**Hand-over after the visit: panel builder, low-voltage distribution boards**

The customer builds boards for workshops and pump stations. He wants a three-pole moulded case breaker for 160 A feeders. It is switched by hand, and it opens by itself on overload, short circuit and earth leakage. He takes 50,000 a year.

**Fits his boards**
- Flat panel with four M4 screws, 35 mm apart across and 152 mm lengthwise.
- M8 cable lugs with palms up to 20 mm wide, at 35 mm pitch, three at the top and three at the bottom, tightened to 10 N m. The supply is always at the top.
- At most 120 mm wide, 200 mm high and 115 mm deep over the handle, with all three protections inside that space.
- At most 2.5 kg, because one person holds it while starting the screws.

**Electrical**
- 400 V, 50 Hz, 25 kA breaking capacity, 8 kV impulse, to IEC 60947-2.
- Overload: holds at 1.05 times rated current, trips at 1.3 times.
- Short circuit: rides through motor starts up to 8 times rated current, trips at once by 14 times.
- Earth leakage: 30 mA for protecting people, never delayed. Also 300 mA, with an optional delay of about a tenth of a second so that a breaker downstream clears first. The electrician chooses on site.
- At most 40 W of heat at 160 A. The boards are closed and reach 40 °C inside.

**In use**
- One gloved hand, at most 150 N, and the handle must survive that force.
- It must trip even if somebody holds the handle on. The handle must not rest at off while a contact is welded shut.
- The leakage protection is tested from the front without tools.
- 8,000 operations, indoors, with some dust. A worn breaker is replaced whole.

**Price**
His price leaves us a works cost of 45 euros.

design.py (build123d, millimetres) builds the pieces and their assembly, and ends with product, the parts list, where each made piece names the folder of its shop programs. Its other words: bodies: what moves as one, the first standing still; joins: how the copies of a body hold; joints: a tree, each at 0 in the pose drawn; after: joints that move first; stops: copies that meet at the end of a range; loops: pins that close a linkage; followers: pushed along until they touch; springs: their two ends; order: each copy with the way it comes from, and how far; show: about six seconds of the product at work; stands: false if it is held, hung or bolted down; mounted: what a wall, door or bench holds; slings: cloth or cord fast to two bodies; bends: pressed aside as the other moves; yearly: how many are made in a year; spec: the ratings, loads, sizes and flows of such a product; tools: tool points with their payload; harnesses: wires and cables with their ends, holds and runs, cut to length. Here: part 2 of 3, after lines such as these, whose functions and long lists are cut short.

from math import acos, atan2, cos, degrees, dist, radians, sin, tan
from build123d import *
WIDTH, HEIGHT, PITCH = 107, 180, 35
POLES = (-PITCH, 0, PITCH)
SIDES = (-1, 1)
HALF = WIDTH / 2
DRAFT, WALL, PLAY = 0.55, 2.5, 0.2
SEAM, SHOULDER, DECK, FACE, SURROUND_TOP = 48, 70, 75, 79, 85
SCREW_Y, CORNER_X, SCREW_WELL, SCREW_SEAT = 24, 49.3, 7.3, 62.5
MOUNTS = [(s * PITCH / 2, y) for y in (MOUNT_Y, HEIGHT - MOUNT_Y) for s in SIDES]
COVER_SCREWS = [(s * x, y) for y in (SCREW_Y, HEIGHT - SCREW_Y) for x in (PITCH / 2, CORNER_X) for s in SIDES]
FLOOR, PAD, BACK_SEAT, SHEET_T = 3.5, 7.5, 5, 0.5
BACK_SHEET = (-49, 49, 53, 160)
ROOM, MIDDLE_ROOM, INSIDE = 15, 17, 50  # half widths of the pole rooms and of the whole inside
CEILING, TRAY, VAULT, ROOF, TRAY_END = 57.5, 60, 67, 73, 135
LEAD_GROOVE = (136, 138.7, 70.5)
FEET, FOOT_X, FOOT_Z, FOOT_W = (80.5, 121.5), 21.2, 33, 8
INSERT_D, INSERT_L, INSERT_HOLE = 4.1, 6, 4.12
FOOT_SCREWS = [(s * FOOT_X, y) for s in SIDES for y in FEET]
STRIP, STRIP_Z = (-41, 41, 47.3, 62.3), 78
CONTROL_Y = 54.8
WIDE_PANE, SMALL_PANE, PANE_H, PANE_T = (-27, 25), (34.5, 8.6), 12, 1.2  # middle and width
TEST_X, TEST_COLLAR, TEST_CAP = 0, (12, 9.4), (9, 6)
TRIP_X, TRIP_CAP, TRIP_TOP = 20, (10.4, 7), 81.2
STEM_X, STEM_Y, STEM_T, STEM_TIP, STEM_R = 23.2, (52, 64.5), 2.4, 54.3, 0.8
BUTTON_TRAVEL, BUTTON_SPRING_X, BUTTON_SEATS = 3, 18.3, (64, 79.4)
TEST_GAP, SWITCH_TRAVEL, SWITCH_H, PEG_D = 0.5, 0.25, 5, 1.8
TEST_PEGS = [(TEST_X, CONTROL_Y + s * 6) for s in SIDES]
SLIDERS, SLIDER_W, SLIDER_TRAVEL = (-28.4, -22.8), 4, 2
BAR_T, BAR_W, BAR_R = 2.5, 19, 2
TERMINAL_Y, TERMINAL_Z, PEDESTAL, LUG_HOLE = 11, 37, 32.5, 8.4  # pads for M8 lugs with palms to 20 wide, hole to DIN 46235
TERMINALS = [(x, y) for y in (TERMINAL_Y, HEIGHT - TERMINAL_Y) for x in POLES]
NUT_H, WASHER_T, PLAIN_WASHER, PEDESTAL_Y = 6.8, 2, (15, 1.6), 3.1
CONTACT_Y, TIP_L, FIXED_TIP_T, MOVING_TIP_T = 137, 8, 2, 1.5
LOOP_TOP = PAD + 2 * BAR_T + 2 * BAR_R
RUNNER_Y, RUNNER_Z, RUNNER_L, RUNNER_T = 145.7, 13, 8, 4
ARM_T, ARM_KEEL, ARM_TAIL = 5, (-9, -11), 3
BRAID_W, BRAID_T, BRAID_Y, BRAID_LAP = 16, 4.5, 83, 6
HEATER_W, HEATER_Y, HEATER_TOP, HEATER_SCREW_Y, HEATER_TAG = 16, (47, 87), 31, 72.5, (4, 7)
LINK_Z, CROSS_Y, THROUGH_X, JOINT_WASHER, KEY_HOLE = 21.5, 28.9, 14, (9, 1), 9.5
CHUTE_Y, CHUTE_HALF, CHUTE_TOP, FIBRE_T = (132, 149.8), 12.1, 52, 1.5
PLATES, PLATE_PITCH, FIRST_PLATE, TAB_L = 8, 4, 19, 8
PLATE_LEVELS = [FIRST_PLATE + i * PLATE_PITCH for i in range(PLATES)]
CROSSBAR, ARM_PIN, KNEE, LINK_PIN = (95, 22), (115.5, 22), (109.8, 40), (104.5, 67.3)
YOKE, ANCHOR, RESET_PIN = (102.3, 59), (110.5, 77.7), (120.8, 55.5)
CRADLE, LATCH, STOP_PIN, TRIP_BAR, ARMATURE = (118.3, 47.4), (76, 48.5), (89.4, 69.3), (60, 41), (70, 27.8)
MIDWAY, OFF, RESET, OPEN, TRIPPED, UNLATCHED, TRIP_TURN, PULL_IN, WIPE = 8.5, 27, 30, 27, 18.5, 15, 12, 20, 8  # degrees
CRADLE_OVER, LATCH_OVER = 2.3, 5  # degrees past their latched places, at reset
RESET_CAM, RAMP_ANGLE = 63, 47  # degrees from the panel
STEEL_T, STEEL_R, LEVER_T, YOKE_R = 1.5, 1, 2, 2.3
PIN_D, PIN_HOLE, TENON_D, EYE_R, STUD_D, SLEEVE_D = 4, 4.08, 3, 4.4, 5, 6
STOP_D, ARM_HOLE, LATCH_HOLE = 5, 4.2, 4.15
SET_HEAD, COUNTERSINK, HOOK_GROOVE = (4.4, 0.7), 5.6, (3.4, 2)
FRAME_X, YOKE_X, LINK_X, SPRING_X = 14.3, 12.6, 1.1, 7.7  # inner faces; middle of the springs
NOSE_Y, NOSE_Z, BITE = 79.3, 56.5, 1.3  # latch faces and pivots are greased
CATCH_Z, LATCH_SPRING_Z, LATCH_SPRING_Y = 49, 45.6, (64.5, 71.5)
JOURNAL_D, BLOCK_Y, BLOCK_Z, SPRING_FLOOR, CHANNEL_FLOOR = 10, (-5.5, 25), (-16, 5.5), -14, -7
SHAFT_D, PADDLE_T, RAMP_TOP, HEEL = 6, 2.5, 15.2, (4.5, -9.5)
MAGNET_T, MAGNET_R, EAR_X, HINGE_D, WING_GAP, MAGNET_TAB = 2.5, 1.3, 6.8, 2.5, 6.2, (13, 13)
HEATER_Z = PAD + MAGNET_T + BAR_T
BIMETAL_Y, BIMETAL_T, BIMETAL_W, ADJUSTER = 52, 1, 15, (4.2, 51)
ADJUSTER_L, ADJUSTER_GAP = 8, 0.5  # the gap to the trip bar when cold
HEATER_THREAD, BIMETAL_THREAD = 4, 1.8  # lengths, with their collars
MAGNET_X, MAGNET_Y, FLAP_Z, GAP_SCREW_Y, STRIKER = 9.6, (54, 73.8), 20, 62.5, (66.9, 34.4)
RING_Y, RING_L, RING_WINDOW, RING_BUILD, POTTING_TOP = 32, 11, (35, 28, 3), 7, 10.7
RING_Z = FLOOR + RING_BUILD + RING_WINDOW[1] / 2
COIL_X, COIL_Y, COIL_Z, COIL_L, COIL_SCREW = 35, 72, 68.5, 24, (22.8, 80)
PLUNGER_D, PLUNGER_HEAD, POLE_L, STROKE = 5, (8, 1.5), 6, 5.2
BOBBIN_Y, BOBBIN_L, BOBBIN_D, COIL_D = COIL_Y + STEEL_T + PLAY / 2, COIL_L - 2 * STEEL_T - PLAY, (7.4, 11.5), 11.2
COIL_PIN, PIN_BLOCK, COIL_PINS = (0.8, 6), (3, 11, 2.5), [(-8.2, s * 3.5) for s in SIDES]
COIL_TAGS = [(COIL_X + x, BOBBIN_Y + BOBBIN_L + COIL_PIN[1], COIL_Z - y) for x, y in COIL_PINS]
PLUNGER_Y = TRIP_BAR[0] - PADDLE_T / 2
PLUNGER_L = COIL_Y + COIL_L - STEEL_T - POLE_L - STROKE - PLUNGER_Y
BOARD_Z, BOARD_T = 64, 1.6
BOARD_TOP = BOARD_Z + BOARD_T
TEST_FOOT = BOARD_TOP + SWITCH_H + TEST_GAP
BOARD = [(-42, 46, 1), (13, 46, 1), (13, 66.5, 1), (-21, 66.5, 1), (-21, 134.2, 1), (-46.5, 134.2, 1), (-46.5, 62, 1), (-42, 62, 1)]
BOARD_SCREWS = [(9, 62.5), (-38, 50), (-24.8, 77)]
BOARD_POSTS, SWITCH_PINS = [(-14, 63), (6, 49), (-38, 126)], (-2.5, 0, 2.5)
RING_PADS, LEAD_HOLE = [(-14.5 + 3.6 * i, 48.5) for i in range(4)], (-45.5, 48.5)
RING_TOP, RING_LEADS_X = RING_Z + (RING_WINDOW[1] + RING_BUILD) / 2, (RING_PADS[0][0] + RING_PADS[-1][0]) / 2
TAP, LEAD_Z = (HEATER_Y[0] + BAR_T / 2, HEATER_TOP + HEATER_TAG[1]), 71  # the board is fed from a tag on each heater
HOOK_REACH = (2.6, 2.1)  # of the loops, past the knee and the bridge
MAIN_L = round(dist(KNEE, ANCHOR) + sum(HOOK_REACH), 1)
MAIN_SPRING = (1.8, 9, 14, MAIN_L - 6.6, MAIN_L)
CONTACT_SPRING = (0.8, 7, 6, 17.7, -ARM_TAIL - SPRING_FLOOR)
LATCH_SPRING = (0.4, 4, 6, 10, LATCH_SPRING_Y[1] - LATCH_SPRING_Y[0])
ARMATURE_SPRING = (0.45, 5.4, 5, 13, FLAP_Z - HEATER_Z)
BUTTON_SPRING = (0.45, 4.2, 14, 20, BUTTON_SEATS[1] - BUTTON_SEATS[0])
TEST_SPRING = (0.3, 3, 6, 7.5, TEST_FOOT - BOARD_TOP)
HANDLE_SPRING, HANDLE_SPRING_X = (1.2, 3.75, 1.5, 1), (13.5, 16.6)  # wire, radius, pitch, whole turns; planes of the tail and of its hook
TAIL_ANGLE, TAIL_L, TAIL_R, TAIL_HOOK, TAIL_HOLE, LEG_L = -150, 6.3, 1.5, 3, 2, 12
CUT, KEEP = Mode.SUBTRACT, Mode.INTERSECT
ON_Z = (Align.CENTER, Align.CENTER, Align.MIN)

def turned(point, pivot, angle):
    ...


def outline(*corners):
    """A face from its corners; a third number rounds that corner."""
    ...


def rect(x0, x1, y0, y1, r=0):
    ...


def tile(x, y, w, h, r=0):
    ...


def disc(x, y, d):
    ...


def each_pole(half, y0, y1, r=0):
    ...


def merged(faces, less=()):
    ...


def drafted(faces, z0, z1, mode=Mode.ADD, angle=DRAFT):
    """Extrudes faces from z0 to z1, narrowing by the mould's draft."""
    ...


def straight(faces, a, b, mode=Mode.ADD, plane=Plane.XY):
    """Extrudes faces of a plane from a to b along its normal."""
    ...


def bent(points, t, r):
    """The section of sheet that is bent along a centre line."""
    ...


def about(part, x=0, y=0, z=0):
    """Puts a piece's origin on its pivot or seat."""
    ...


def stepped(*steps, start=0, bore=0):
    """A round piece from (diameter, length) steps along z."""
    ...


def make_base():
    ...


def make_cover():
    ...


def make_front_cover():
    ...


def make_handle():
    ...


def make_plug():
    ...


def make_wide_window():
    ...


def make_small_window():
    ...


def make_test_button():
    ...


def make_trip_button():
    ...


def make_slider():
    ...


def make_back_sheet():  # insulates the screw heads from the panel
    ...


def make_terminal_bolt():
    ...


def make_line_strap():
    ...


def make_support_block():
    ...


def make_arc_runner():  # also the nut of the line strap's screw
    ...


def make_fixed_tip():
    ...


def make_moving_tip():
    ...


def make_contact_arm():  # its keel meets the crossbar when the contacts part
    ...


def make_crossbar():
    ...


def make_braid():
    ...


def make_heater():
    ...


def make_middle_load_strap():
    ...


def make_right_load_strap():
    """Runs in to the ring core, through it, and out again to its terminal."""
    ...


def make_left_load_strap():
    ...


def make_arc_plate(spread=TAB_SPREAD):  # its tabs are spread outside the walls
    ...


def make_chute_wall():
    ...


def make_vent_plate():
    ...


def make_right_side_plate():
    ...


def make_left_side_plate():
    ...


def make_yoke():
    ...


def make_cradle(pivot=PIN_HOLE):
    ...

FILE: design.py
def make_latch():
    """A claw: the cradle's load turns it open, and on reset the cradle's nose turns it shut by the lower jaw."""
    y, seat, z = TRIP_BAR[0], LATCH_SPRING_Y[1], LATCH_SPRING_Z
    with BuildPart() as latch:
        with BuildSketch():
            add(outline((y - 2.7, CATCH_Z - 0.6), (y - 0.6, CATCH_Z - 0.6), (y - 0.6, CATCH_Z), (y + 0.3, CATCH_Z), (y + 0.3, 53.3, 1), (seat, 52, 1),
                        (seat, z + 1), (seat - 2.5, z + 1, 0.5), (seat - 2.5, z - 1, 0.5), (seat, z - 1), (seat, z - 2.6, 0.5), (78, z - 2.6, 3),
                        (83.7, 49.5, 1), (83.7, NOSE_Z - 3.4, 1), (NOSE_Y - 1, NOSE_Z - 4.6), (NOSE_Y - 1.6, NOSE_Z), (NOSE_Y + BITE, NOSE_Z),
                        (NOSE_Y + BITE, NOSE_Z + 3.5, 1.5), (74, NOSE_Z + 3.5, 1.5), (72, NOSE_Z + 0.2, 1), (y - 2.7, NOSE_Z - 1, 2)))
            with Locations(LATCH):
                Circle(LATCH_HOLE / 2, mode=CUT)
        extrude(amount=LEVER_T / 2, both=True)
    return about(latch.part, *LATCH)


def make_catch():
    """The secondary latch: a steel beak in the trip bar, under the toe of the latch."""
    top, seat, z = CATCH_Z - TRIP_BAR[1], LATCH_SPRING_Y[0] - TRIP_BAR[0], LATCH_SPRING_Z - TRIP_BAR[1]
    with BuildPart() as catch:
        with BuildSketch():
            add(outline((1.3, -2), (seat, -2), (seat, z - 1), (seat + 2.5, z - 1, 0.5), (seat + 2.5, z + 1, 0.5), (seat, z + 1), (seat, top - 0.5, 0.8),
                        (0.4, top), (-0.6, top), (-0.6, top - 1.6), (1.3, top - 3.6, 1)))
        extrude(amount=LEVER_T / 2, both=True)
    return catch.part


def make_link(length, lobe=0):
    with BuildPart() as link:
        with BuildSketch():
            with Locations((length / 2, 0)):
                SlotCenterToCenter(length, 2 * EYE_R)
            if lobe:
                add([outline((-2, 3 * s), (0.5, lobe * s, 2), (9, lobe * s, 3), (18, 3 * s)) for s in SIDES])
            with Locations((0, 0), (length, 0)):
                Circle(PIN_HOLE / 2, mode=CUT)
        extrude(amount=STEEL_T / 2, both=True)
        if lobe:
            with Locations((length, 0, STEEL_T / 2)):
                CounterSinkHole(PIN_HOLE / 2, COUNTERSINK / 2, counter_sink_angle=90)
    return link.part


def heading(a, b):
    return degrees(atan2(b[1] - a[1], b[0] - a[0]))


def make_upper_link():
    """A lobe stops the toggle on the sleeve of the cradle's pin; with two, one link serves both sides."""
    return make_link(dist(KNEE, LINK_PIN), KNEE[1] - turned(CRADLE, KNEE, -heading(KNEE, LINK_PIN))[1] - SLEEVE_D / 2)


def make_lower_link():
    return make_link(dist(KNEE, ARM_PIN))


def make_frame_pin(d=PIN_D):
    tenon = (TENON_D, STEEL_T)
    return stepped(SET_HEAD, tenon, (d, 2 * FRAME_X), tenon, SET_HEAD, start=-FRAME_X - STEEL_T - SET_HEAD[1])


def make_yoke_stud():
    return stepped((STUD_D, FRAME_X - YOKE_X), (TENON_D, STEEL_T), SET_HEAD, start=YOKE_X - FRAME_X)


def make_link_rivet():
    """Flush at both ends, as the main springs sweep over it."""
    half, head = LINK_X + STEEL_T, (COUNTERSINK - PIN_D) / 2
    end = [(PIN_D / 2, half - head), (COUNTERSINK / 2, half), (0, half)]
    with BuildPart() as rivet:
        with BuildSketch(Plane.XZ):
            add(outline(*[(r, -z) for r, z in reversed(end)], *end))
        revolve(axis=Axis.Z)
    return rivet.part


def make_knee_pin():
    """Grooved for the hooks of the main springs."""
    half, width = FRAME_X - PLAY / 2, HOOK_GROOVE[1]
    end = (PIN_D, half - SPRING_X - width / 2)
    return stepped(end, HOOK_GROOVE, (PIN_D, 2 * SPRING_X - width), HOOK_GROOVE, end, start=-half)


def make_sleeve():
    length = FRAME_X - LINK_X
    return stepped((SLEEVE_D, length), start=-length / 2, bore=PIN_D + PLAY)


def make_spring(wire, outside, coils, free, fitted):  # the room that its coils and loops take
    return stepped((outside, fitted), bore=outside - 2 * wire)


def on_tangent(angle, run, z=0):
    return Vector(*turned((HANDLE_SPRING[1], -run), (0, 0), angle), z)


def leg_angle():
    """Where the handle spring's leg leaves the coil to pass under the reset pin."""
    wire, r = HANDLE_SPRING[:2]
    return heading(CRADLE, RESET_PIN) + degrees(acos((r + (wire + PIN_D) / 2) / dist(CRADLE, RESET_PIN)))


def handle_spring_turns():
    return HANDLE_SPRING[3] + (TAIL_ANGLE - leg_angle()) % 360 / 360


def make_handle_spring():
    """After a trip it starts the handle toward midway. Its tail is hooked through the side plate."""
    (wire, r, pitch, _), (inside, outside) = HANDLE_SPRING, HANDLE_SPRING_X
    end = inside - pitch * handle_spring_turns()
    corners = ((-TAIL_L - TAIL_HOOK, outside), (-TAIL_L, outside), (-TAIL_L, inside), (0, inside))
    tail = FilletPolyline(*[on_tangent(TAIL_ANGLE, *corner) for corner in corners], radius=TAIL_R)
    leg = Line(*[on_tangent(leg_angle(), run, end) for run in (0, LEG_L)])
    with BuildPart() as coil:
        add(stepped((2 * r + 1.1 * wire, inside - end + 1.1 * wire), start=end - 0.55 * wire, bore=2 * r - 1.1 * wire))
        for path in (tail, leg):
            with BuildSketch(Plane(path @ 0, z_dir=path % 0)):
                Circle(wire / 2)
            sweep(path=path)
    return coil.part


# ---- Releases

def make_trip_bar():
    t, fork = PADDLE_T / 2, COIL_Z - TRIP_BAR[1]
    with BuildPart() as bar:
        # Ramps beside both walls locate the bar; the trip button works on the right one
        drafted([rect(s * (PITCH - ROOM + 0.4), s * (STEM_X + 1.8), -2, 6.5) for s in SIDES], 0, RAMP_TOP)
        y, z = STEM_Y[1] - STEM_R - TRIP_BAR[0], STEM_TIP + STEM_R - TRIP_BAR[1]
        straight([Pos(y, z) * Rot(0, 0, RAMP_ANGLE) * rect(-12, 5, -STEM_R, 10)], -HALF, HALF, CUT, Plane.YZ)
        straight([disc(0, 0, SHAFT_D)], -PITCH - 9.5, PITCH + 9.5, plane=Plane.YZ)
        drafted([rect(x + 2.2, x + 8, -t, t) for x in POLES], 0, 13)  # for the bimetals
        drafted(each_pole(EAR_X + 0.8, 0.5, HEEL[0]), 0, HEEL[1])  # for the armatures
        drafted([tile(COIL_X, 0, 10, PADDLE_T)], 0, fork + 4)  # for the trip coil
        drafted([tile(COIL_X, 0, PLUNGER_D + 0.7, 9)], fork + 4, fork - 3.5, CUT)
        seat = LATCH_SPRING_Y[0] - TRIP_BAR[0]
        for z in (2.4, -3.6):
            drafted([rect(-3, 3, 0, seat + 2, 1)], 0, z)
        straight([rect(-LEVER_T / 2 - 0.05, LEVER_T / 2 + 0.05, 1.25, seat + 0.05)], -2, 5, CUT)
    return bar.part


def make_bimetal():
    t = BIMETAL_T / 2
    with BuildPart() as bimetal:
        with BuildSketch(Plane.YZ):
            add(bent([(t, ADJUSTER[1] + 3.5 - HEATER_Z), (t, t), (6, t)], BIMETAL_T, BIMETAL_T))
        extrude(amount=BIMETAL_W / 2, both=True)
        for d, start, mode in ((2 + BIMETAL_T, t, Mode.ADD), (2, 0, CUT)):  # a drawn collar, tapped
            straight([disc(ADJUSTER[0], ADJUSTER[1] - HEATER_Z, d)], -BIMETAL_THREAD, -start, mode, Plane.XZ)
    return bimetal.part


def make_magnet_yoke():
    """Its screw passes through a tab, so that the back keeps its section for the flux."""
    (y, z), x, back, eye = ARMATURE, MAGNET_X + MAGNET_T / 2, PAD + MAGNET_T / 2, 3.8
    heel = turned((y - WING_GAP, FLAP_Z), ARMATURE, PULL_IN)
    toe = (MAGNET_Y[0], heel[1] - (heel[0] - MAGNET_Y[0]) * tan(radians(PULL_IN)))
    with BuildPart() as magnet:
        straight(bent([(-x, z + 5), (-x, back), (x, back), (x, z + 5)], MAGNET_T, MAGNET_R), -MAGNET_Y[1], -MAGNET_Y[0], plane=Plane.XZ)
        with BuildSketch(Plane.YZ):
            add(outline((MAGNET_Y[0], 0), (MAGNET_Y[1], 0), (MAGNET_Y[1], HEATER_Z + 3), (y + 3, heel[1]), (y + 3, z), (heel[0], z), heel, toe))
            add(disc(y, z, 2 * eye))
            add(disc(y, z, HINGE_D), mode=CUT)
        extrude(amount=ROOM, both=True, mode=KEEP)
        straight([tile(0, HEATER_SCREW_Y, *MAGNET_TAB, 2)], PAD, PAD + MAGNET_T)
        straight([disc(0, HEATER_SCREW_Y, 4.5)], 0, HEATER_Z, CUT)
    return about(magnet.part, 0, HEATER_SCREW_Y, PAD)


def make_armature():
    """Its ears stand well off the magnet's cheeks, so that the flux takes the working gaps."""
    (y, z), x, flap, eye = ARMATURE, EAR_X - MAGNET_T / 2, FLAP_Z + MAGNET_T / 2, 3.5
    with BuildPart() as armature:
        straight(bent([(-x, 40), (-x, flap), (x, flap), (x, 40)], MAGNET_T, MAGNET_R), -HEIGHT, 0, plane=Plane.XZ)
        with BuildSketch(Plane.YZ):
            add(outline((y - eye, 0), (y + 2, 0), (y + 2, z - 2.8), (y + 3, z + 1.5), (STRIKER[0] + 1.1, STRIKER[1] + 1.1), (STRIKER[0] - 1.5, STRIKER[1]), (y - eye, z + 3)))
            add([disc(*STRIKER, 3.2), disc(y, z, 2 * eye)])
            add(disc(y, z, HINGE_D + 0.25), mode=CUT)
        extrude(amount=ROOM, both=True, mode=KEEP)
        wing, neck = MAGNET_X + MAGNET_T, EAR_X - MAGNET_T - MAGNET_R
        straight(merged([rect(-wing, wing, MAGNET_Y[0], y - WING_GAP, 0.8), rect(-neck, neck, y - 7, y)]), FLAP_Z, FLAP_Z + MAGNET_T)
        with BuildSketch():
            with Locations((0, GAP_SCREW_Y - 1.7)):
                SlotOverall(6.3, 2.9, rotation=90)
        extrude(amount=z, mode=CUT)
    return about(armature.part, 0, *ARMATURE)


# ---- Earth leakage unit

def ring(inner, outer):
    """A band round the window of the ring core."""
    w, h, r = RING_WINDOW
    return merged([tile(0, 0, w + 2 * outer, h + 2 * outer, r + outer)], [tile(0, 0, w + 2 * inner, h + 2 * inner, r + inner)])


def make_ring_core():
    with BuildPart() as core:
        straight(ring(2.5, RING_BUILD - 1.7), 1.5, 8.6)
    return core.part


def make_ring_winding():
    with BuildPart() as winding:
        straight(ring(2, RING_BUILD - 1.2), 1, 9.1)
        add(make_ring_core(), mode=CUT)
        straight([tile(0, -(RING_WINDOW[1] + RING_BUILD) / 2, 2, 2)], 0, RING_L / 2, CUT)  # between start and finish
    return winding.part


def make_ring_shield():
    """A sleeve that takes the stray field of the three straps, so that a motor's start doesn't trip the breaker."""
    with BuildPart() as shield:
        straight(ring(1.15, 1.85), 1, 9.1)
    return shield.part


def make_ring_case():
    w, h, r = RING_WINDOW
    with BuildPart() as case:
        for grow, z0, z1, mode in ((RING_BUILD, RING_L, 0, Mode.ADD), (RING_BUILD - 1, RING_L, 1, CUT), (1.1, 1, RING_L, Mode.ADD), (0.1, 0, RING_L, CUT)):
            drafted([tile(0, 0, w + 2 * grow, h + 2 * grow, r + grow)], z0, z1, mode)
    return case.part


def make_ring_potting():
    with BuildPart() as potting:
        straight(ring(0.5, RING_BUILD - 0.5), 9.1, POTTING_TOP)
        add(make_ring_case(), mode=CUT)
    return potting.part


def make_coil_frame():
    t, z = STEEL_T / 2, COIL_Z - TRAY
    x, y = COIL_SCREW[0] - COIL_X, COIL_SCREW[1] - COIL_Y
    with BuildPart() as frame:
        with BuildSketch(Plane.YZ):
            add(bent([(t, z + 6), (t, t), (COIL_L - t, t), (COIL_L - t, z + 6)], STEEL_T, STEEL_R))
        extrude(amount=6.5, both=True)
        straight(merged([rect(x - 2.3, 0, y - 3.5, y + 3.5, 0.8)], [disc(x, y, 2.4), tile(x - 2, y, 4, 2.4)]), 0, STEEL_T)
        straight([disc(0, z, PLUNGER_D + 0.4)], -STEEL_T, 0, CUT, Plane.XZ)
        straight([disc(0, z, TENON_D + 0.1)], -COIL_L, 0, CUT, Plane.XZ)
    return frame.part


def make_bobbin():
    """Its last flange carries a block for two terminal pins, which lies against the frame."""
    (barrel, flange), (w, h, length), x = BOBBIN_D, PIN_BLOCK, COIL_PINS[0][0]
    with BuildPart() as bobbin:
        add(stepped((flange, 1), (barrel, BOBBIN_L - 2), (flange, 1)))
        straight([rect(x - w / 2, 0, -h / 2, h / 2)], BOBBIN_L - 1, BOBBIN_L)
        straight(merged([tile(x, 0, w, h)], [disc(*p, COIL_PIN[0]) for p in COIL_PINS]), BOBBIN_L, BOBBIN_L + length)
        Hole((PLUNGER_D + PLAY) / 2)
    return bobbin.part


def make_trip_coil():
    return stepped((COIL_D, BOBBIN_L - 2), start=1, bore=BOBBIN_D[0])


def make_pole_piece():
    return stepped((PLUNGER_D, POLE_L), (TENON_D, STEEL_T), SET_HEAD, start=-POLE_L)


def make_plunger():
    return stepped(PLUNGER_HEAD, (PLUNGER_D, PLUNGER_L), start=-PLUNGER_HEAD[1])


def make_board():
    with BuildPart() as board:
        with BuildSketch():
            add(outline(*BOARD))
            with Locations(*BOARD_SCREWS):
                Circle(1.35, mode=CUT)
            with Locations(*TEST_PEGS):
                Circle(PEG_D / 2 + PLAY, mode=CUT)
            with Locations(*[(x, CONTROL_Y + y) for x in SLIDERS for y in SWITCH_PINS]):
                Circle(0.45, mode=CUT)
        extrude(amount=BOARD_T)
    return board.part


# ---- Standard parts

def make_pan_screw(d, length, head, height):
    with BuildPart() as screw:
        add(stepped((d, length), (head, height), start=-length))
        fillet(screw.edges().sort_by(Axis.Z)[-1], height / 2)
        straight(merged([tile(0, 0, d, d / 4), tile(0, 0, d / 4, d)]), height / 3, height, CUT)
    return screw.part


def make_socket_screw(d, length, head, socket):
    with BuildPart() as screw:
        add(stepped((d, length), head, start=-length))
        fillet(screw.edges().sort_by(Axis.Z)[-1], head[1] / 10)
        with BuildSketch(Plane.XY.offset(head[1])):
            RegularPolygon(socket[0] / 2, 6, major_radius=False)
        extrude(amount=-socket[1], mode=CUT)
    return screw.part


def make_hexagon(flats, height, bore):
    with BuildPart() as hexagon:
        with BuildSketch():
            RegularPolygon(flats / 2, 6, major_radius=False)
        extrude(amount=height)
        Hole(bore / 2)
    return hexagon.part


def make_pin(d, length):
    return stepped((d, length), start=-length / 2)


def make_slide_switch():
    with BuildPart() as body:
        Box(3.7, 8.5, 3.5, align=ON_Z)
        straight([tile(0, 0, 1.7, 2 + SLIDER_TRAVEL)], 2.5, 3.5, CUT)
        straight([tile(0, y, 0.4, 0.6) for y in SWITCH_PINS], -3.2, 0)
    return body.part


def make_switch_lever():
    return Box(1.5, 2, 5.95, align=ON_Z)


def make_test_switch():
    with BuildPart() as body:
        Box(6, 6, 3.5, align=ON_Z)
        straight([disc(0, 0, 3.7)], 2.45, 3.5, CUT)
        straight([tile(0, s * 2.25, 9, 0.7) for s in SIDES], 0, 0.3)
    return body.part


# ---- Places: the breaker stands on its load end and faces -y

def point(x, y, z):
    return [x, -z, y]


def at(x=0, y=0, z=0):
    return Location(point(x, y, z), (90, 0, 0))


def across(x, pivot, angle=0):
    """For a pin, or a flat lever that turns on one."""
    return at(x, *pivot) * Plane.YZ.location * Rot(0, 0, angle)


def along(x, y, z, angle=0):
    """For a round piece whose axis runs toward the line end."""
    return at(x, y, z) * Rot(angle - 90, 0, 0)


SPRING_ANGLE = heading(KNEE, ANCHOR)
SPRING_ENDS = [turned((KNEE[0] - HOOK_REACH[0] + run, KNEE[1]), KNEE, SPRING_ANGLE) for run in (0, MAIN_L)]
FLIP = Rot(0, 180, 0)

if __name__ == "__main__":
    plug, slider, bolt, line_strap, block, runner = make_plug(), make_slider(), make_terminal_bolt(), make_line_strap(), make_support_block(), make_arc_runner()
    arm, braid, heater, bimetal, magnet, armature = make_contact_arm(), make_braid(), make_heater(), make_bimetal(), make_magnet_yoke(), make_armature()
    arc_plate, chute_wall, vent, insert = make_arc_plate(), make_chute_wall(), make_vent_plate(), stepped((INSERT_D, INSERT_L), start=-INSERT_L, bore=3)
    cover_screw, frame_screw = make_pan_screw(3, 20, 5.6, 2.4), make_pan_screw(3, 8, 5.6, 2.4)
    back_screw, unit_screw = make_pan_screw(4, 12, 8, 3.1), make_pan_screw(2.2, 6.5, 4.2, 1.8)
    assembly = Compound(children=[
        at() * make_base(),  # Base-1
        at() * make_cover(),  # Cover-1
        at() * make_front_cover(),  # Front cover-1
        at(0, *YOKE) * make_handle(),  # Handle-1
        *[at(*p, SHOULDER - 2.4) * plug for p in MOUNTS],  # Plug
        at(WIDE_PANE[0], CONTROL_Y, STRIP_Z - PANE_T) * make_wide_window(),  # Wide window-1
        at(SMALL_PANE[0], CONTROL_Y, STRIP_Z - PANE_T) * make_small_window(),  # Small window-1
        at(TEST_X, CONTROL_Y, DECK) * make_test_button(),  # Test button-1
        at(TRIP_X, CONTROL_Y, DECK) * make_trip_button(),  # Trip button-1
        at(BUTTON_SPRING_X, CONTROL_Y, BUTTON_SEATS[0]) * make_spring(*BUTTON_SPRING),  # Button spring-1
        *[at(*p, BOARD_TOP) * make_spring(*TEST_SPRING) for p in TEST_PEGS],  # Test spring
        at(0, sum(BACK_SHEET[2:]) / 2, 0.1) * make_back_sheet(),  # Back sheet-1
        *[at(*p, SCREW_SEAT) * cover_screw for p in COVER_SCREWS],  # Cover screw
        *[at(*p, SEAM) * insert for p in COVER_SCREWS],  # Insert
        *[at(*p, FOOT_Z) * insert for p in FOOT_SCREWS],  # Insert
        *[at(*p, FOOT_Z + STEEL_T) * frame_screw for p in FOOT_SCREWS],  # Frame screw
        *[at(x, RUNNER_Y, BACK_SEAT) * FLIP * back_screw for x in POLES],  # Back screw
        *[at(x, HEATER_SCREW_Y, BACK_SEAT) * FLIP * make_pan_screw(4, 10, 8, 3.1) for x in POLES],  # Heater screw
        *[at(*p, TERMINAL_Z + PLAIN_WASHER[1] + WASHER_T) * Rot(0, 0, 30) * bolt for p in TERMINALS],  # Terminal bolt
        *[at(*p, TERMINAL_Z + PLAIN_WASHER[1]) * stepped((12.7, WASHER_T), bore=8.1) for p in TERMINALS],  # Terminal washer
        *[at(*p, TERMINAL_Z) * stepped(PLAIN_WASHER, bore=LUG_HOLE) for p in TERMINALS],  # Plain washer
        *[at(*p, TERMINAL_Z - BAR_T - NUT_H) * make_hexagon(13, NUT_H, 8) for p in TERMINALS],  # Terminal nut
        *[at(x, RUNNER_Y, PAD) * line_strap for x in POLES],  # Line strap
        *[at(x, RUNNER_Y, PAD + BAR_T) * block for x in POLES],  # Support block
        *[at(x, RUNNER_Y, RUNNER_Z) * runner for x in POLES],  # Arc runner
        *[at(x, CONTACT_Y, LOOP_TOP) * make_fixed_tip() for x in POLES],  # Fixed contact
        *[at(x, CONTACT_Y, LOOP_TOP + FIXED_TIP_T + MOVING_TIP_T) * FLIP * make_moving_tip() for x in POLES],  # Moving contact
        *[across(x, ARM_PIN) * arm for x in POLES],  # Contact arm
        *[at(x, CROSSBAR[0], CROSSBAR[1] + SPRING_FLOOR) * make_spring(*CONTACT_SPRING) for x in POLES],  # Contact spring
        at(0, *CROSSBAR) * make_crossbar(),  # Crossbar-1
        *[across(s * PITCH, ARM_PIN) * make_pin(PIN_HOLE + 0.02, 16) for s in SIDES],  # Arm pin
        across(0, ARM_PIN) * make_pin(PIN_D, 32),  # Drive pin-1
        *[at(x, BRAID_Y, HEATER_Z) * braid for x in POLES],  # Braid
        *[at(x, HEATER_SCREW_Y, HEATER_Z) * heater for x in POLES],  # Heater
        *[along(x, HEATER_Y[0] - BAR_T, LINK_Z, 180) * stepped(JOINT_WASHER, bore=4.3) for x in POLES],  # Joint washer
        *[along(x, HEATER_Y[0] - BAR_T - JOINT_WASHER[1], LINK_Z, 180) * make_socket_screw(4, 8, (7, 4), (3, 2.2)) for x in POLES],  # Joint bolt
        at(-PITCH, TERMINAL_Y, TERMINAL_Z) * make_left_load_strap(),  # Left load strap-1
        at(0, TERMINAL_Y, TERMINAL_Z) * make_middle_load_strap(),  # Middle load strap-1
        at(PITCH, TERMINAL_Y, TERMINAL_Z) * make_right_load_strap(),  # Right load strap-1
        *[at(x, sum(CHUTE_Y) / 2, z) * arc_plate for x in POLES for z in PLATE_LEVELS],  # Arc plate
        *[across(x + s * (CHUTE_HALF + FIBRE_T / 2), (sum(CHUTE_Y) / 2, FLOOR)) * chute_wall for x in POLES for s in SIDES],  # Chute wall
        *[along(x, CHUTE_Y[1] + 0.1 + FIBRE_T, PAD + BAR_T, 180) * vent for x in POLES],  # Vent plate
        at(-FRAME_X, *YOKE) * make_left_side_plate(),  # Left side plate-1
        at(FRAME_X, *YOKE) * make_right_side_plate(),  # Right side plate-1
        *[across(0, p) * make_frame_pin() for p in (CRADLE, LATCH)],  # Frame pin
        across(0, STOP_PIN) * make_frame_pin(STOP_D),  # Stop pin-1
        *[across(s * (FRAME_X + LINK_X) / 2, p) * make_sleeve() for s in SIDES for p in (CRADLE, LATCH)],  # Sleeve
        *[at(s * FRAME_X, *YOKE) * Rot(0, s * 90, 0) * make_yoke_stud() for s in SIDES],  # Yoke stud
        at(0, *YOKE) * make_yoke(),  # Yoke-1
        across(0, RESET_PIN) * make_pin(PIN_D, 32),  # Reset pin-1
        across(0, CRADLE) * make_handle_spring(),  # Handle spring-1
        across(0, CRADLE) * make_cradle(),  # Cradle-1
        across(0, LATCH) * make_latch(),  # Latch-1
        across(0, TRIP_BAR) * make_catch(),  # Catch-1
        along(0, LATCH_SPRING_Y[0], LATCH_SPRING_Z) * make_spring(*LATCH_SPRING),  # Latch spring-1
        *[across(s * (LINK_X + STEEL_T / 2), KNEE, heading(KNEE, LINK_PIN)) * Rot(90 - 90 * s, 0, 0) * make_upper_link() for s in SIDES],  # Upper link
        *[across(s * (YOKE_X + STEEL_T / 2), KNEE, heading(KNEE, ARM_PIN)) * make_lower_link() for s in SIDES],  # Lower link
        across(0, LINK_PIN) * make_link_rivet(),  # Link rivet-1
        across(0, KNEE) * make_knee_pin(),  # Knee pin-1
        *[along(s * SPRING_X, *SPRING_ENDS[0], SPRING_ANGLE) * Rot(0, 0, 90) * make_spring(*MAIN_SPRING) for s in SIDES],  # Main spring
        at(0, *TRIP_BAR) * make_trip_bar(),  # Trip bar-1
        *[at(x, BIMETAL_Y, HEATER_Z) * bimetal for x in POLES],  # Bimetal
        *[along(x + ADJUSTER[0], PLUNGER_Y - ADJUSTER_GAP - ADJUSTER_L, ADJUSTER[1], 180) * stepped((2, ADJUSTER_L), start=-ADJUSTER_L) for x in POLES],  # Calibration screw
        *[along(x + ADJUSTER[0], BIMETAL_Y, ADJUSTER[1], 180) * make_hexagon(4, 1.6, 2) for x in POLES],  # Lock nut
        *[at(x, HEATER_SCREW_Y, PAD) * magnet for x in POLES],  # Magnet yoke
        *[at(x, *ARMATURE) * armature for x in POLES],  # Armature
        *[across(x, ARMATURE) * make_pin(HINGE_D, 24) for x in POLES],  # Armature pin
        *[at(x, GAP_SCREW_Y, HEATER_Z) * make_spring(*ARMATURE_SPRING) for x in POLES],  # Armature spring
        *[at(x, GAP_SCREW_Y, FLAP_Z + MAGNET_T) * make_pan_screw(2.5, 12, 5, 2.1) for x in POLES],  # Gap screw
        along(0, RING_Y, RING_Z) * make_ring_case(),  # Ring case-1
        along(0, RING_Y, RING_Z) * make_ring_core(),  # Ring core-1
        along(0, RING_Y, RING_Z) * make_ring_winding(),  # Ring winding-1
        along(0, RING_Y, RING_Z) * make_ring_shield(),  # Ring shield-1
        along(0, RING_Y, RING_Z) * make_ring_potting(),  # Ring potting-1
        at(COIL_X, COIL_Y, TRAY) * make_coil_frame(),  # Coil frame-1
        along(COIL_X, BOBBIN_Y, COIL_Z) * make_bobbin(),  # Bobbin-1
        along(COIL_X, BOBBIN_Y, COIL_Z) * make_trip_coil(),  # Trip coil-1
        *[along(COIL_X, BOBBIN_Y, COIL_Z) * Pos(*p, BOBBIN_L) * stepped(COIL_PIN) for p in COIL_PINS],  # Coil pin
        along(COIL_X, COIL_Y + COIL_L - STEEL_T, COIL_Z) * make_pole_piece(),  # Pole piece-1
        along(COIL_X, PLUNGER_Y, COIL_Z) * make_plunger(),  # Plunger-1
        at(0, 0, BOARD_Z) * make_board(),  # Board-1
        *[at(*p, BOARD_TOP) * unit_screw for p in BOARD_SCREWS],  # Unit screw
        at(*COIL_SCREW, TRAY + STEEL_T) * unit_screw,  # Unit screw
        *[at(x, CONTROL_Y, BOARD_TOP) * make_slide_switch() for x in SLIDERS],  # Slide switch
        *[at(x, CONTROL_Y - SLIDER_TRAVEL / 2, BOARD_TOP + 2.55) * make_switch_lever() for x in SLIDERS],  # Switch lever
        *[at(x, CONTROL_Y - SLIDER_TRAVEL / 2, BOARD_TOP + 5.9) * slider for x in SLIDERS],  # Slider
        at(TEST_X, CONTROL_Y, BOARD_TOP) * make_test_switch(),  # Test switch-1
        at(TEST_X, CONTROL_Y, BOARD_TOP + 2.7) * stepped((3.5, 2.3)),  # Switch button-1
    ])


def made(material, finish, *names, **more):
    return {name: {"folder": name.lower().replace(" ", "_"), "material": material, "finish": finish, **more} for name in names}


def copies(name, *numbers):
    """Name-1 to Name-n, or from the first number to the second."""
    first, last = (1, *numbers)[-2:]
    return [f"{name}-{n}" for n in range(first, last + 1)]


def thread(d, pitch, start, end, male=False):
    return {"male": male, "d": d, "pitch": pitch, "from": start, "to": end}


def hinge(name, on, pivot, x=0, **more):
    return {"name": name, "type": "hinge", "on": on, "moves": name, "at": point(x, *pivot), "axis": RIGHT, **more}


def slide(name, place, axis, travel, **more):
    return {"name": name, "type": "slide", "on": "case", "moves": name, "at": point(*place), "axis": axis, "range": [0, travel], **more}


def put(names, way=None, travel=80, **more):
    step = {"put": [names] if isinstance(names, str) else names, **more}
    return {**step, "from": way, "travel": travel} if way else step


def group(name, *steps):
    return {"group": name, "steps": list(steps)}


def spring(copy, body, start, other, end):
    return {"copy": copy, "from": [body, point(*start)], "to": [other, point(*end)]}


def wire_end(copy, by, place, out, **more):
    return {"on": copy, "by": by, "at": point(*place), "out": out, **more}


def lead(name, net, start, end, colour, way, **tacks):
    """A single wire, tacked with glue at (copy, place, direction)."""
    holds = {tack: {"by": "glue", "on": copy, "at": point(*place), "along": along} for tack, (copy, place, along) in tacks.items() if tack in way}
    if "ring" in holds:
        holds["ring"]["after"] = "@works"
    return {"name": name, "after": "Unit screw-1", "ends": {"start": start, "end": end}, "holds": holds, "runs": [["start", *way, "end"]],
            "wires": [[net, "start.1", "end.1", f"AWG24 PTFE 600 V {colour}", 0.005]]}


FRONT, BACK, RIGHT, LEFT, ABOVE, BELOW = [0, -1, 0], [0, 1, 0], [1, 0, 0], [-1, 0, 0], [0, 0, 1], [0, 0, -1]
NUMBERED = list(enumerate(POLES, 1))
STRAPS = ["Left load strap-1", "Middle load strap-1", "Right load strap-1", *copies("Line strap", 3)]
FRAME_PINS = [*copies("Frame pin", 2), "Stop pin-1"]
WHITE, BLACK = "#ececec plastic", "#2b2b2d plastic"

product = {
    "name": "Three-pole moulded case circuit breaker",
    "yearly": 50000,
    "stands": False,  # screwed to a panel
    "mounted": ["Base-1"],
    "pieces": {
        **made("BMC", "#4c4a4d plastic", "Base", "Crossbar", "Support block"),
        **made("BMC", WHITE, "Cover"),
        **made("PC V0", WHITE, "Front cover"),
        **made("PC V0", BLACK, "Back sheet"),
        **made("PC V0", "clear", "Wide window", "Small window"),
        **made("PC V0", "#8e8e8e plastic", "Test button", "Slider"),
        **made("PC V0", "#f7cb55 plastic", "Trip button"),
        **made("TPE", BLACK, "Plug"),
        **made("PA6-GF30 V0", BLACK, "Handle"),
        **made("PBT-GF30 V0", BLACK, "Ring case", "Bobbin"),
        **made("BMC", "#6b2a22 plastic", "Trip bar"),
        **made("vulcanised fibre", BLACK, "Chute wall", "Vent plate"),
        **made("copper ETP", "silver", "Line strap", "Contact arm", "Left load strap", "Middle load strap", "Right load strap"),
        **made("silver contact AgSnO2", "silver", "Fixed contact"),
        **made("silver contact AgNi", "silver", "Moving contact"),
        **made("brass C260", "silver", "Heater", threads=[
            thread(4, 0.7, [0, 0, HEATER_THREAD - BAR_T], [0, 0, -BAR_T]),
            thread(2.5, 0.45, *[[0, GAP_SCREW_Y - HEATER_SCREW_Y, z] for z in (0, -BAR_T)]),
            thread(4, 0.7, *[[0, HEATER_Y[0] + y - HEATER_SCREW_Y, LINK_Z - HEATER_Z] for y in (0, HEATER_THREAD)])]),
        **made("bimetal strip steel", "steel", "Bimetal", threads=[thread(2, 0.4, *[[ADJUSTER[0], y, ADJUSTER[1] - HEATER_Z] for y in (0, BIMETAL_THREAD)])]),
        **made("steel DC01", "nickel", "Arc runner"),
        **made("steel DC01", "zinc steel", "Arc plate", set=True),
        **made("steel DC01", "zinc steel", "Left side plate", "Right side plate", "Magnet yoke", "Armature", "Coil frame"),
        **made("steel C45", "blackened steel", "Yoke", "Latch", "Catch"),
        **made("stainless steel 420", "stainless steel", "Cradle"),
        **made("stainless steel 304", "stainless steel", "Upper link", "Lower link", "Sleeve"),
        **made("case-hardening steel 16MnCr5", "blackened steel", "Knee pin"),
        **made("case-hardening steel 16MnCr5", "blackened steel", "Frame pin", "Stop pin", "Yoke stud", set=True),
        **made("cold-heading steel C10C", "zinc steel", "Link rivet", "Pole piece", set=True),
        **made("cold-heading steel C10C", "zinc steel", "Plunger"),
        **made("bolt steel 23MnB4", "brass", "Terminal bolt"),  # the finish is yellow zinc
        **made("spring steel", "steel", "Main spring", "Contact spring", "Latch spring", "Armature spring", "Button spring", "Test spring"),
        **made("spring steel", "steel", "Handle spring", flexible=True),
        **made("nanocrystalline iron ribbon", "steel", "Ring core"),
        **made("grain-oriented electrical steel", "steel", "Ring shield"),
        **made("copper winding", "copper", "Ring winding", "Trip coil"),  # the ring's sensing and test windings are one piece
        **made("cast epoxy", BLACK, "Ring potting"),
        **made("FR4", "green plastic", "Board"),
        "Cover screw": {"bought": "ISO7045 M3x20", "finish": "blackened steel"},
        "Frame screw": {"bought": "ISO7045 M3x8"},
        "Back screw": {"bought": "ISO7045 M4x12"},
        "Heater screw": {"bought": "ISO7045 M4x10"},
        "Gap screw": {"bought": "ISO7045 M2.5x12", "finish": "stainless steel"},
        "Unit screw": {"bought": "TAPPING 2.2x6.5"},
        "Joint bolt": {"bought": "ISO4762 M4x8"},
        "Calibration screw": {"bought": "ISO4026 M2x8"},
        "Lock nut": {"bought": "ISO4032 M2"},
        "Terminal nut": {"bought": "ISO4032 M8"},
        "Terminal washer": {"bought": "spring lock washer M8, DIN 7980, square section, 8.1 x 12.7 x 2", "material": "zinc steel", "finish": "zinc steel", "grams": 1},
        "Plain washer": {"bought": "plain washer M8, ISO 7092, 8.4 x 15 x 1.6", "material": "zinc steel", "finish": "zinc steel", "grams": 1.5},
        "Coil pin": {"bought": "tinned brass terminal pin 0.8 x 6, barbed", "material": "brass", "finish": "silver", "grams": 0.03},
        "Joint washer": {"bought": "conical spring washer M4, DIN 6796, 4.3 x 9 x 1", "material": "zinc steel", "finish": "zinc steel", "grams": 0.4},
        "Insert": {"bought": "knurled press-in insert M3 x 6 for thermosets", "material": "brass", "finish": "brass", "grams": 0.3,
                   "threads": [thread(3, 0.5, [0, 0, 0], [0, 0, -INSERT_L])]},
        "Arm pin": {"bought": "coiled spring pin ISO 8751 4 x 16", "material": "spring steel", "finish": "steel", "grams": 0.8},
        "Drive pin": {"bought": "hardened dowel pin ISO 8734 4 x 32", "material": "steel", "finish": "steel", "grams": 3.1},
        "Reset pin": {"bought": "coiled spring pin ISO 8748 4 x 32", "material": "spring steel", "finish": "steel", "grams": 2.3},
        "Armature pin": {"bought": "coiled spring pin ISO 8750 2.5 x 24, austenitic", "material": "stainless steel", "finish": "stainless steel", "grams": 0.7},
        "Braid": {"bought": "flexible copper braid 35 mm2, 16 x 4.5, pressed ends", "material": "copper braid", "finish": "copper", "grams": 12},
        **{name: {"bought": "miniature slide switch SPDT 50 V 0.3 A, pins at 2.5", "material": material, "finish": finish, "grams": grams}
           for name, material, finish, grams in (("Slide switch", "zinc steel", "zinc steel", 0.24), ("Switch lever", "pom", BLACK, 0.04))},
        **{name: {"bought": "SMD tactile push switch 12 V 50 mA, 1.6 N, 5 high", "material": "pa6", "finish": BLACK, "grams": grams}
           for name, grams in (("Test switch", 0.25), ("Switch button", 0.03))},
    },
    "bodies": {
        "case": ["Base-1"],
        "handle": ["Yoke-1", "Handle-1", "Reset pin-1"],
        "crossbar": ["Crossbar-1", "Drive pin-1", *copies("Arm pin", 2)],
        **{f"arm {n}": [f"Contact arm-{n}", f"Moving contact-{n}"] for n, _ in NUMBERED},
        "cradle": ["Cradle-1"],
        "upper links": [*copies("Upper link", 2), "Link rivet-1", "Knee pin-1"],  # knee pin and drive pin turn freely
        **{f"lower link {n}": [f"Lower link-{n}"] for n in (1, 2)},
        "latch": ["Latch-1"],
        "trip bar": ["Trip bar-1", "Catch-1"],
        **{f"armature {n}": [f"Armature-{n}"] for n, _ in NUMBERED},
        "plunger": ["Plunger-1"],
        "trip button": ["Trip button-1"],
        "test button": ["Test button-1"],
        "test switch": ["Switch button-1"],
        **{f"setting {n}": [f"Switch lever-{n}", f"Slider-{n}"] for n in (1, 2)},
    },

    "joins": [
        ["Front cover-1", "Cover-1", "snap"],
        ["Small window-1", "Front cover-1", "weld"],  # ultrasonic
        ["Wide window-1", "Front cover-1", "snap"],  # prised out to change the settings
        *[[plug, "Cover-1", "press"] for plug in copies("Plug", 4)],
        ["Back sheet-1", "Base-1", "glue"],
        # Silver brazed between electrodes, not soft soldered
        *[[f"{a}-{n}", f"{b}-{n}", "solder"] for n, _ in NUMBERED for a, b in (
            ("Fixed contact", "Line strap"), ("Arc runner", "Line strap"), ("Moving contact", "Contact arm"),
            ("Braid", "Heater"), ("Braid", "Contact arm"), ("Bimetal", "Heater"))],
        # Thread locker
        *[[f"{a}-{n}", f"{b}-{n}", "glue"] for n, _ in NUMBERED for a, b in (("Back screw", "Arc runner"), ("Heater screw", "Heater"), ("Gap screw", "Heater"))],
        *[[screw, insert, "glue"] for screw, insert in zip(copies("Frame screw", 4), copies("Insert", 9, 12))],
        # Knurls and free spring pins are 0.2 to 0.3 over their holes, and are drawn as fitted
        *[[insert, "Base-1", "press"] for insert in copies("Insert", 12)],
        *[[f"Armature pin-{n}", f"Magnet yoke-{n}", "press"] for n, _ in NUMBERED],
        *[[pin, "Crossbar-1", "press"] for pin in copies("Arm pin", 2)],
        ["Reset pin-1", "Yoke-1", "press"],
        *[[plate, wall, "stake"] for n, _ in NUMBERED
          for plate in copies("Arc plate", PLATES * (n - 1) + 1, PLATES * n) for wall in copies("Chute wall", 2 * n - 1, 2 * n)],
        *[[pin, f"{side} side plate-1", "stake"] for n, side in ((1, "Left"), (2, "Right")) for pin in (f"Yoke stud-{n}", *FRAME_PINS)],
        *[["Link rivet-1", link, "stake"] for link in copies("Upper link", 2)],
        ["Catch-1", "Trip bar-1", "glue"],  # hot-cured epoxy; the latch presses it into its pocket
        *[["Ring potting-1", f"Ring {piece}-1", "glue"] for piece in ("case", "winding", "shield")], ["Ring case-1", "Base-1", "glue"],
        *[[pin, "Bobbin-1", "press"] for pin in copies("Coil pin", 2)],
        ["Trip coil-1", "Bobbin-1", "glue"],  # wound on and varnished
        ["Pole piece-1", "Coil frame-1", "stake"],
        *[[switch, "Board-1", "solder"] for switch in ("Test switch-1", *copies("Slide switch", 2))],
    ],
    "joints": [
        hinge("handle", "case", YOKE, range=[0, RESET], after={"cradle": CRADLE_OVER, "latch": -LATCH_OVER, "crossbar": OPEN}),
        hinge("crossbar", "case", CROSSBAR, range=[0, OPEN], after={"handle": OFF, "cradle": 0}),
        *[hinge(f"arm {n}", "crossbar", ARM_PIN, x, range=[-WIPE, 0]) for n, x in NUMBERED],  # a short circuit blows them further
        hinge("trip bar", "case", TRIP_BAR, range=[-TRIP_TURN, 0]),
        hinge("latch", "case", LATCH, range=[-LATCH_OVER, UNLATCHED], after={"trip button": BUTTON_TRAVEL, "cradle": -TRIPPED, "crossbar": OPEN}),
        hinge("cradle", "case", CRADLE, range=[-TRIPPED, CRADLE_OVER], after={"trip button": BUTTON_TRAVEL, "latch": UNLATCHED / 2, "crossbar": OPEN}),
        hinge("upper links", "cradle", LINK_PIN),
        *[hinge(f"lower link {n}", "crossbar", ARM_PIN, s * YOKE_X) for n, s in enumerate(SIDES, 1)],
        *[hinge(f"armature {n}", "case", ARMATURE, x, range=[0, PULL_IN]) for n, x in NUMBERED],
        slide("plunger", (COIL_X, COIL_Y, COIL_Z), ABOVE, STROKE, holds_by="load"),  # the coil lifts it and it falls back
        slide("trip button", (STEM_X, CONTROL_Y, DECK), BACK, BUTTON_TRAVEL),
        slide("test button", (TEST_X, CONTROL_Y, DECK), BACK, TEST_GAP + SWITCH_TRAVEL),
        slide("test switch", (TEST_X, CONTROL_Y, BOARD_TOP + 3), BACK, SWITCH_TRAVEL),
        *[slide(f"setting {n}", (x, CONTROL_Y, BOARD_TOP + 3), ABOVE, SLIDER_TRAVEL) for n, x in enumerate(SLIDERS, 1)],
    ],
    "loops": [{"between": ["upper links", f"lower link {n}"], "at": point(s * YOKE_X, *KNEE), "axis": RIGHT} for n, s in enumerate(SIDES, 1)],
    "stops": [{"joint": joint, "at": value, "between": pair} for joint, value, *pair in (
        ("handle", 0, "Reset pin-1", "Right side plate-1"), ("handle", RESET, "Reset pin-1", "Right side plate-1"),
        ("crossbar", 0, "Upper link-1", "Sleeve-1"), ("crossbar", OPEN, "Drive pin-1", "Right side plate-1"),
        ("cradle", -TRIPPED, "Cradle-1", "Stop pin-1"), ("trip bar", 0, "Catch-1", "Latch-1"),
        ("plunger", 0, "Plunger-1", "Cover-1"), ("plunger", STROKE, "Plunger-1", "Pole piece-1"), ("test button", 0, "Test button-1", "Front cover-1"),
        ("trip button", 0, "Trip button-1", "Front cover-1"), ("trip button", BUTTON_TRAVEL, "Trip button-1", "Cover-1"),
        *[(f"armature {n}", value, f"Armature-{n}", f"{stop}-{n}") for n, _ in NUMBERED for value, stop in ((0, "Gap screw"), (PULL_IN, "Magnet yoke"))])],
    "followers": [
        *[{"joint": f"arm {n}", "between": [f"Moving contact-{n}", f"Fixed contact-{n}"], "toward": -1} for n, _ in NUMBERED],
        {"joint": "trip bar", "between": ["Trip bar-1", "Trip button-1", "Plunger-1", *copies("Armature", 3)], "toward": 1},
        {"joint": "test switch", "between": ["Switch button-1", "Test button-1"], "toward": -1},
    ],
    "bends": [["Handle spring-1", "Reset pin-1"]],  # most of the way to on
    "slings": [[f"Braid-{n}", "case", f"arm {n}"] for n, _ in NUMBERED],
    "springs": [
        *[spring(f"Main spring-{n}", "upper links", (s * SPRING_X, *SPRING_ENDS[0]), "handle", (s * SPRING_X, *SPRING_ENDS[1])) for n, s in enumerate(SIDES, 1)],
        *[spring(f"Contact spring-{n}", "crossbar", (x, CROSSBAR[0], CROSSBAR[1] + SPRING_FLOOR), f"arm {n}", (x, CROSSBAR[0], ARM_PIN[1] - ARM_TAIL)) for n, x in NUMBERED],
        *[spring(f"Armature spring-{n}", "case", (x, GAP_SCREW_Y, HEATER_Z), f"armature {n}", (x, GAP_SCREW_Y, FLAP_Z)) for n, x in NUMBERED],
        spring("Latch spring-1", "trip bar", (0, LATCH_SPRING_Y[0], LATCH_SPRING_Z), "latch", (0, LATCH_SPRING_Y[1], LATCH_SPRING_Z)),
        spring("Button spring-1", "case", (BUTTON_SPRING_X, CONTROL_Y, BUTTON_SEATS[0]), "trip button", (BUTTON_SPRING_X, CONTROL_Y, BUTTON_SEATS[1])),
        *[spring(f"Test spring-{n}", "case", (*p, BOARD_TOP), "test button", (*p, TEST_FOOT)) for n, p in enumerate(TEST_PEGS, 1)],
    ],
    "harnesses": [
        {"name": "Ring leads", "after": "Cover-1",
         "ends": {"ring": wire_end("Ring potting-1", "lead", (RING_LEADS_X, RING_Y + POTTING_TOP, RING_TOP), ABOVE, row=RIGHT, pitch=1.2),
                  "board": {"board": "Board-1", "ref": "J3", "out": BACK}},
         "runs": [["ring", 75, point(-3, 45.5, 48), point(7, 40, 51), point(0, 31.5, 52), point(-10, 37, 52), point(RING_LEADS_X, 48, 57), "board"]],
         "wires": [[net, f"ring.{n}", f"board.{n}", f"AWG30 PTFE 600 V {colour}", 0.002]
                   for n, (net, colour) in enumerate((("SENSE", "white"), ("GND", "black"), ("GND", "grey"), ("TURNS", "orange")), 1)]},
        # The board's common, GND, is the minus of its rectifier, not earth
        *[lead(f"L{n} lead", f"L{n}", wire_end(f"Heater-{n}", "solder", (x, *TAP), FRONT, after="@works"), {"board": "Board-1", "ref": f"J{n + 3}"}, colour,
               [*bay, point(*LEAD_HOLE, CEILING - 3), point(*LEAD_HOLE, TRAY + 3), point(LEAD_HOLE[0], 60, z), "tray", tail],
               ring=("Ring case-1", (18, RING_Y + 4, RING_TOP + RING_BUILD / 2 + 0.7), LEFT), tray=("Cover-1", (0.8 - INSIDE, 90, z), ABOVE))
          for (n, x), (colour, bay, z, tail) in zip(NUMBERED, (
              ("brown", [75], LEAD_Z - 2, 50),
              ("black", [115, point(0, 48, 46), point(-10, 44, 48), point(-30, 42, 49)], LEAD_Z, 55),
              ("grey", [35, "ring", 130, point(-20, RING_Y + 4, 47), point(-38, 38, 52)], LEAD_Z + 2, 60)))],
        *[lead(name, net, wire_end(f"Coil pin-{n}", "solder", COIL_TAGS[n - 1], ABOVE), {"board": "Board-1", "ref": f"J{n}"}, colour,
               [65, point(25, TRAY_END - 2, LEAD_Z + 2), "groove", tail, point(-25, TRAY_END - 2, LEAD_Z + 2)], groove=("Cover-1", (0, y, LEAD_Z + 2.5), LEFT))
          for n, name, net, colour, y, tail in ((1, "Coil feed", "DC", "red", LEAD_GROOVE[0] + 0.7, 60), (2, "Coil lead", "COIL", "violet", LEAD_GROOVE[1] - 0.7, 70))],
    ],
    "order": [
        # Gap screws are set on a gauge while each pole lies apart, calibration screws before the cover goes on
        *[step for n, _ in NUMBERED for step in (
            group(f"line {n}", put(f"Line strap-{n}"), put(f"Fixed contact-{n}", FRONT), put(f"Arc runner-{n}", FRONT), put(f"Support block-{n}", RIGHT)),
            group(f"pole {n}", put(f"Contact arm-{n}"), put(f"Moving contact-{n}", BACK), put(f"Braid-{n}", BELOW), put(f"Heater-{n}", BACK),
                  put(f"Bimetal-{n}", FRONT), put(f"Magnet yoke-{n}", BACK), put(f"Armature spring-{n}", FRONT), put(f"Armature-{n}", FRONT),
                  put(f"Armature pin-{n}", RIGHT), put(f"Gap screw-{n}", FRONT)),
            group(f"chute {n}", put(f"Chute wall-{2 * n - 1}"), put(copies("Arc plate", PLATES * (n - 1) + 1, PLATES * n), RIGHT), put(f"Chute wall-{2 * n}", RIGHT)))],
        group("toggle", put("Upper link-1"), put("Cradle-1", RIGHT), put("Upper link-2", RIGHT), put("Link rivet-1", LEFT), put("Knee pin-1", RIGHT),
              put("Lower link-1", LEFT), put("Lower link-2", RIGHT)),
        # The main springs are stretched onto the yoke once it sits
        group("right side", put("Right side plate-1"), put(["Yoke stud-2", "Handle spring-1"], LEFT)),
        group("trip bar", put("Trip bar-1"), put("Catch-1", FRONT)),
        group("mechanism", put("Left side plate-1"), put(["Yoke stud-1", *FRAME_PINS], RIGHT), put(copies("Sleeve", 2), RIGHT),
              put("@toggle", RIGHT), put("Latch-1", RIGHT), put(copies("Sleeve", 3, 4), RIGHT), put("@right side", RIGHT),
              put("Latch spring-1", BELOW), put("@trip bar", path=[[4, 0, 0], [0, 0, -40]]), put(copies("Main spring", 2), FRONT), put("Yoke-1", FRONT),
              put("Reset pin-1", RIGHT)),
        group("ring", put("Ring core-1"), put("Ring winding-1", in_place="wound"), put("Ring shield-1", BELOW), put("Ring case-1", BELOW),
              put("Ring potting-1", in_place="poured"),
              *[put(f"{side} load strap-1", BELOW, turn={"at": point(s * 22.5, RING_Y + 2, 0), "axis": FRONT, "angle": s * 90}) for s, side in ((-1, "Left"), (1, "Right"))],
              put("Middle load strap-1", ABOVE)),
        group("works", put("Crossbar-1"), put(copies("Contact spring", 3), FRONT), *[put(f"@pole {n}", FRONT) for n in (1, 2)],
              put("@pole 3", FRONT), put("@mechanism", FRONT), put("Drive pin-1", RIGHT), put("Arm pin-1", LEFT), put("Arm pin-2", RIGHT),
              put("@ring", BELOW), put(copies("Joint washer", 3), BELOW), put(copies("Joint bolt", 3), BELOW)),
        group("release", put("Bobbin-1"), put(copies("Coil pin", 2), ABOVE), put("Trip coil-1", in_place="wound"),
              put("Coil frame-1", BACK), put("Pole piece-1", BELOW), put("Plunger-1", BELOW)),
        group("board", put("Board-1"), put(["Test switch-1", "Switch button-1"], FRONT),
              *[put([f"Slide switch-{n}", f"Switch lever-{n}"], FRONT) for n in (1, 2)], put(copies("Slider", 2), FRONT)),
        group("front", put("Front cover-1"), put(["Wide window-1", "Small window-1"], FRONT)),
        put("Base-1"), put(copies("Insert", 12), FRONT), put(copies("Terminal nut", 6), FRONT),
        *[put(f"@line {n}", FRONT) for n, _ in NUMBERED], put(copies("Back screw", 3), BACK),
        put("@works", FRONT), put(copies("Frame screw", 4), FRONT), put(copies("Heater screw", 3), BACK), put("Back sheet-1", BACK),
        *[put(f"@chute {n}", FRONT) for n, _ in NUMBERED], put(copies("Vent plate", 3), FRONT),
        put(copies("Calibration screw", 3), BELOW), put(copies("Lock nut", 3), BELOW),
        put("Handle-1", FRONT), put("Cover-1", FRONT), put(copies("Cover screw", 8), FRONT),
        put("@release", FRONT), put("@board", FRONT), put(copies("Unit screw", 4), FRONT),
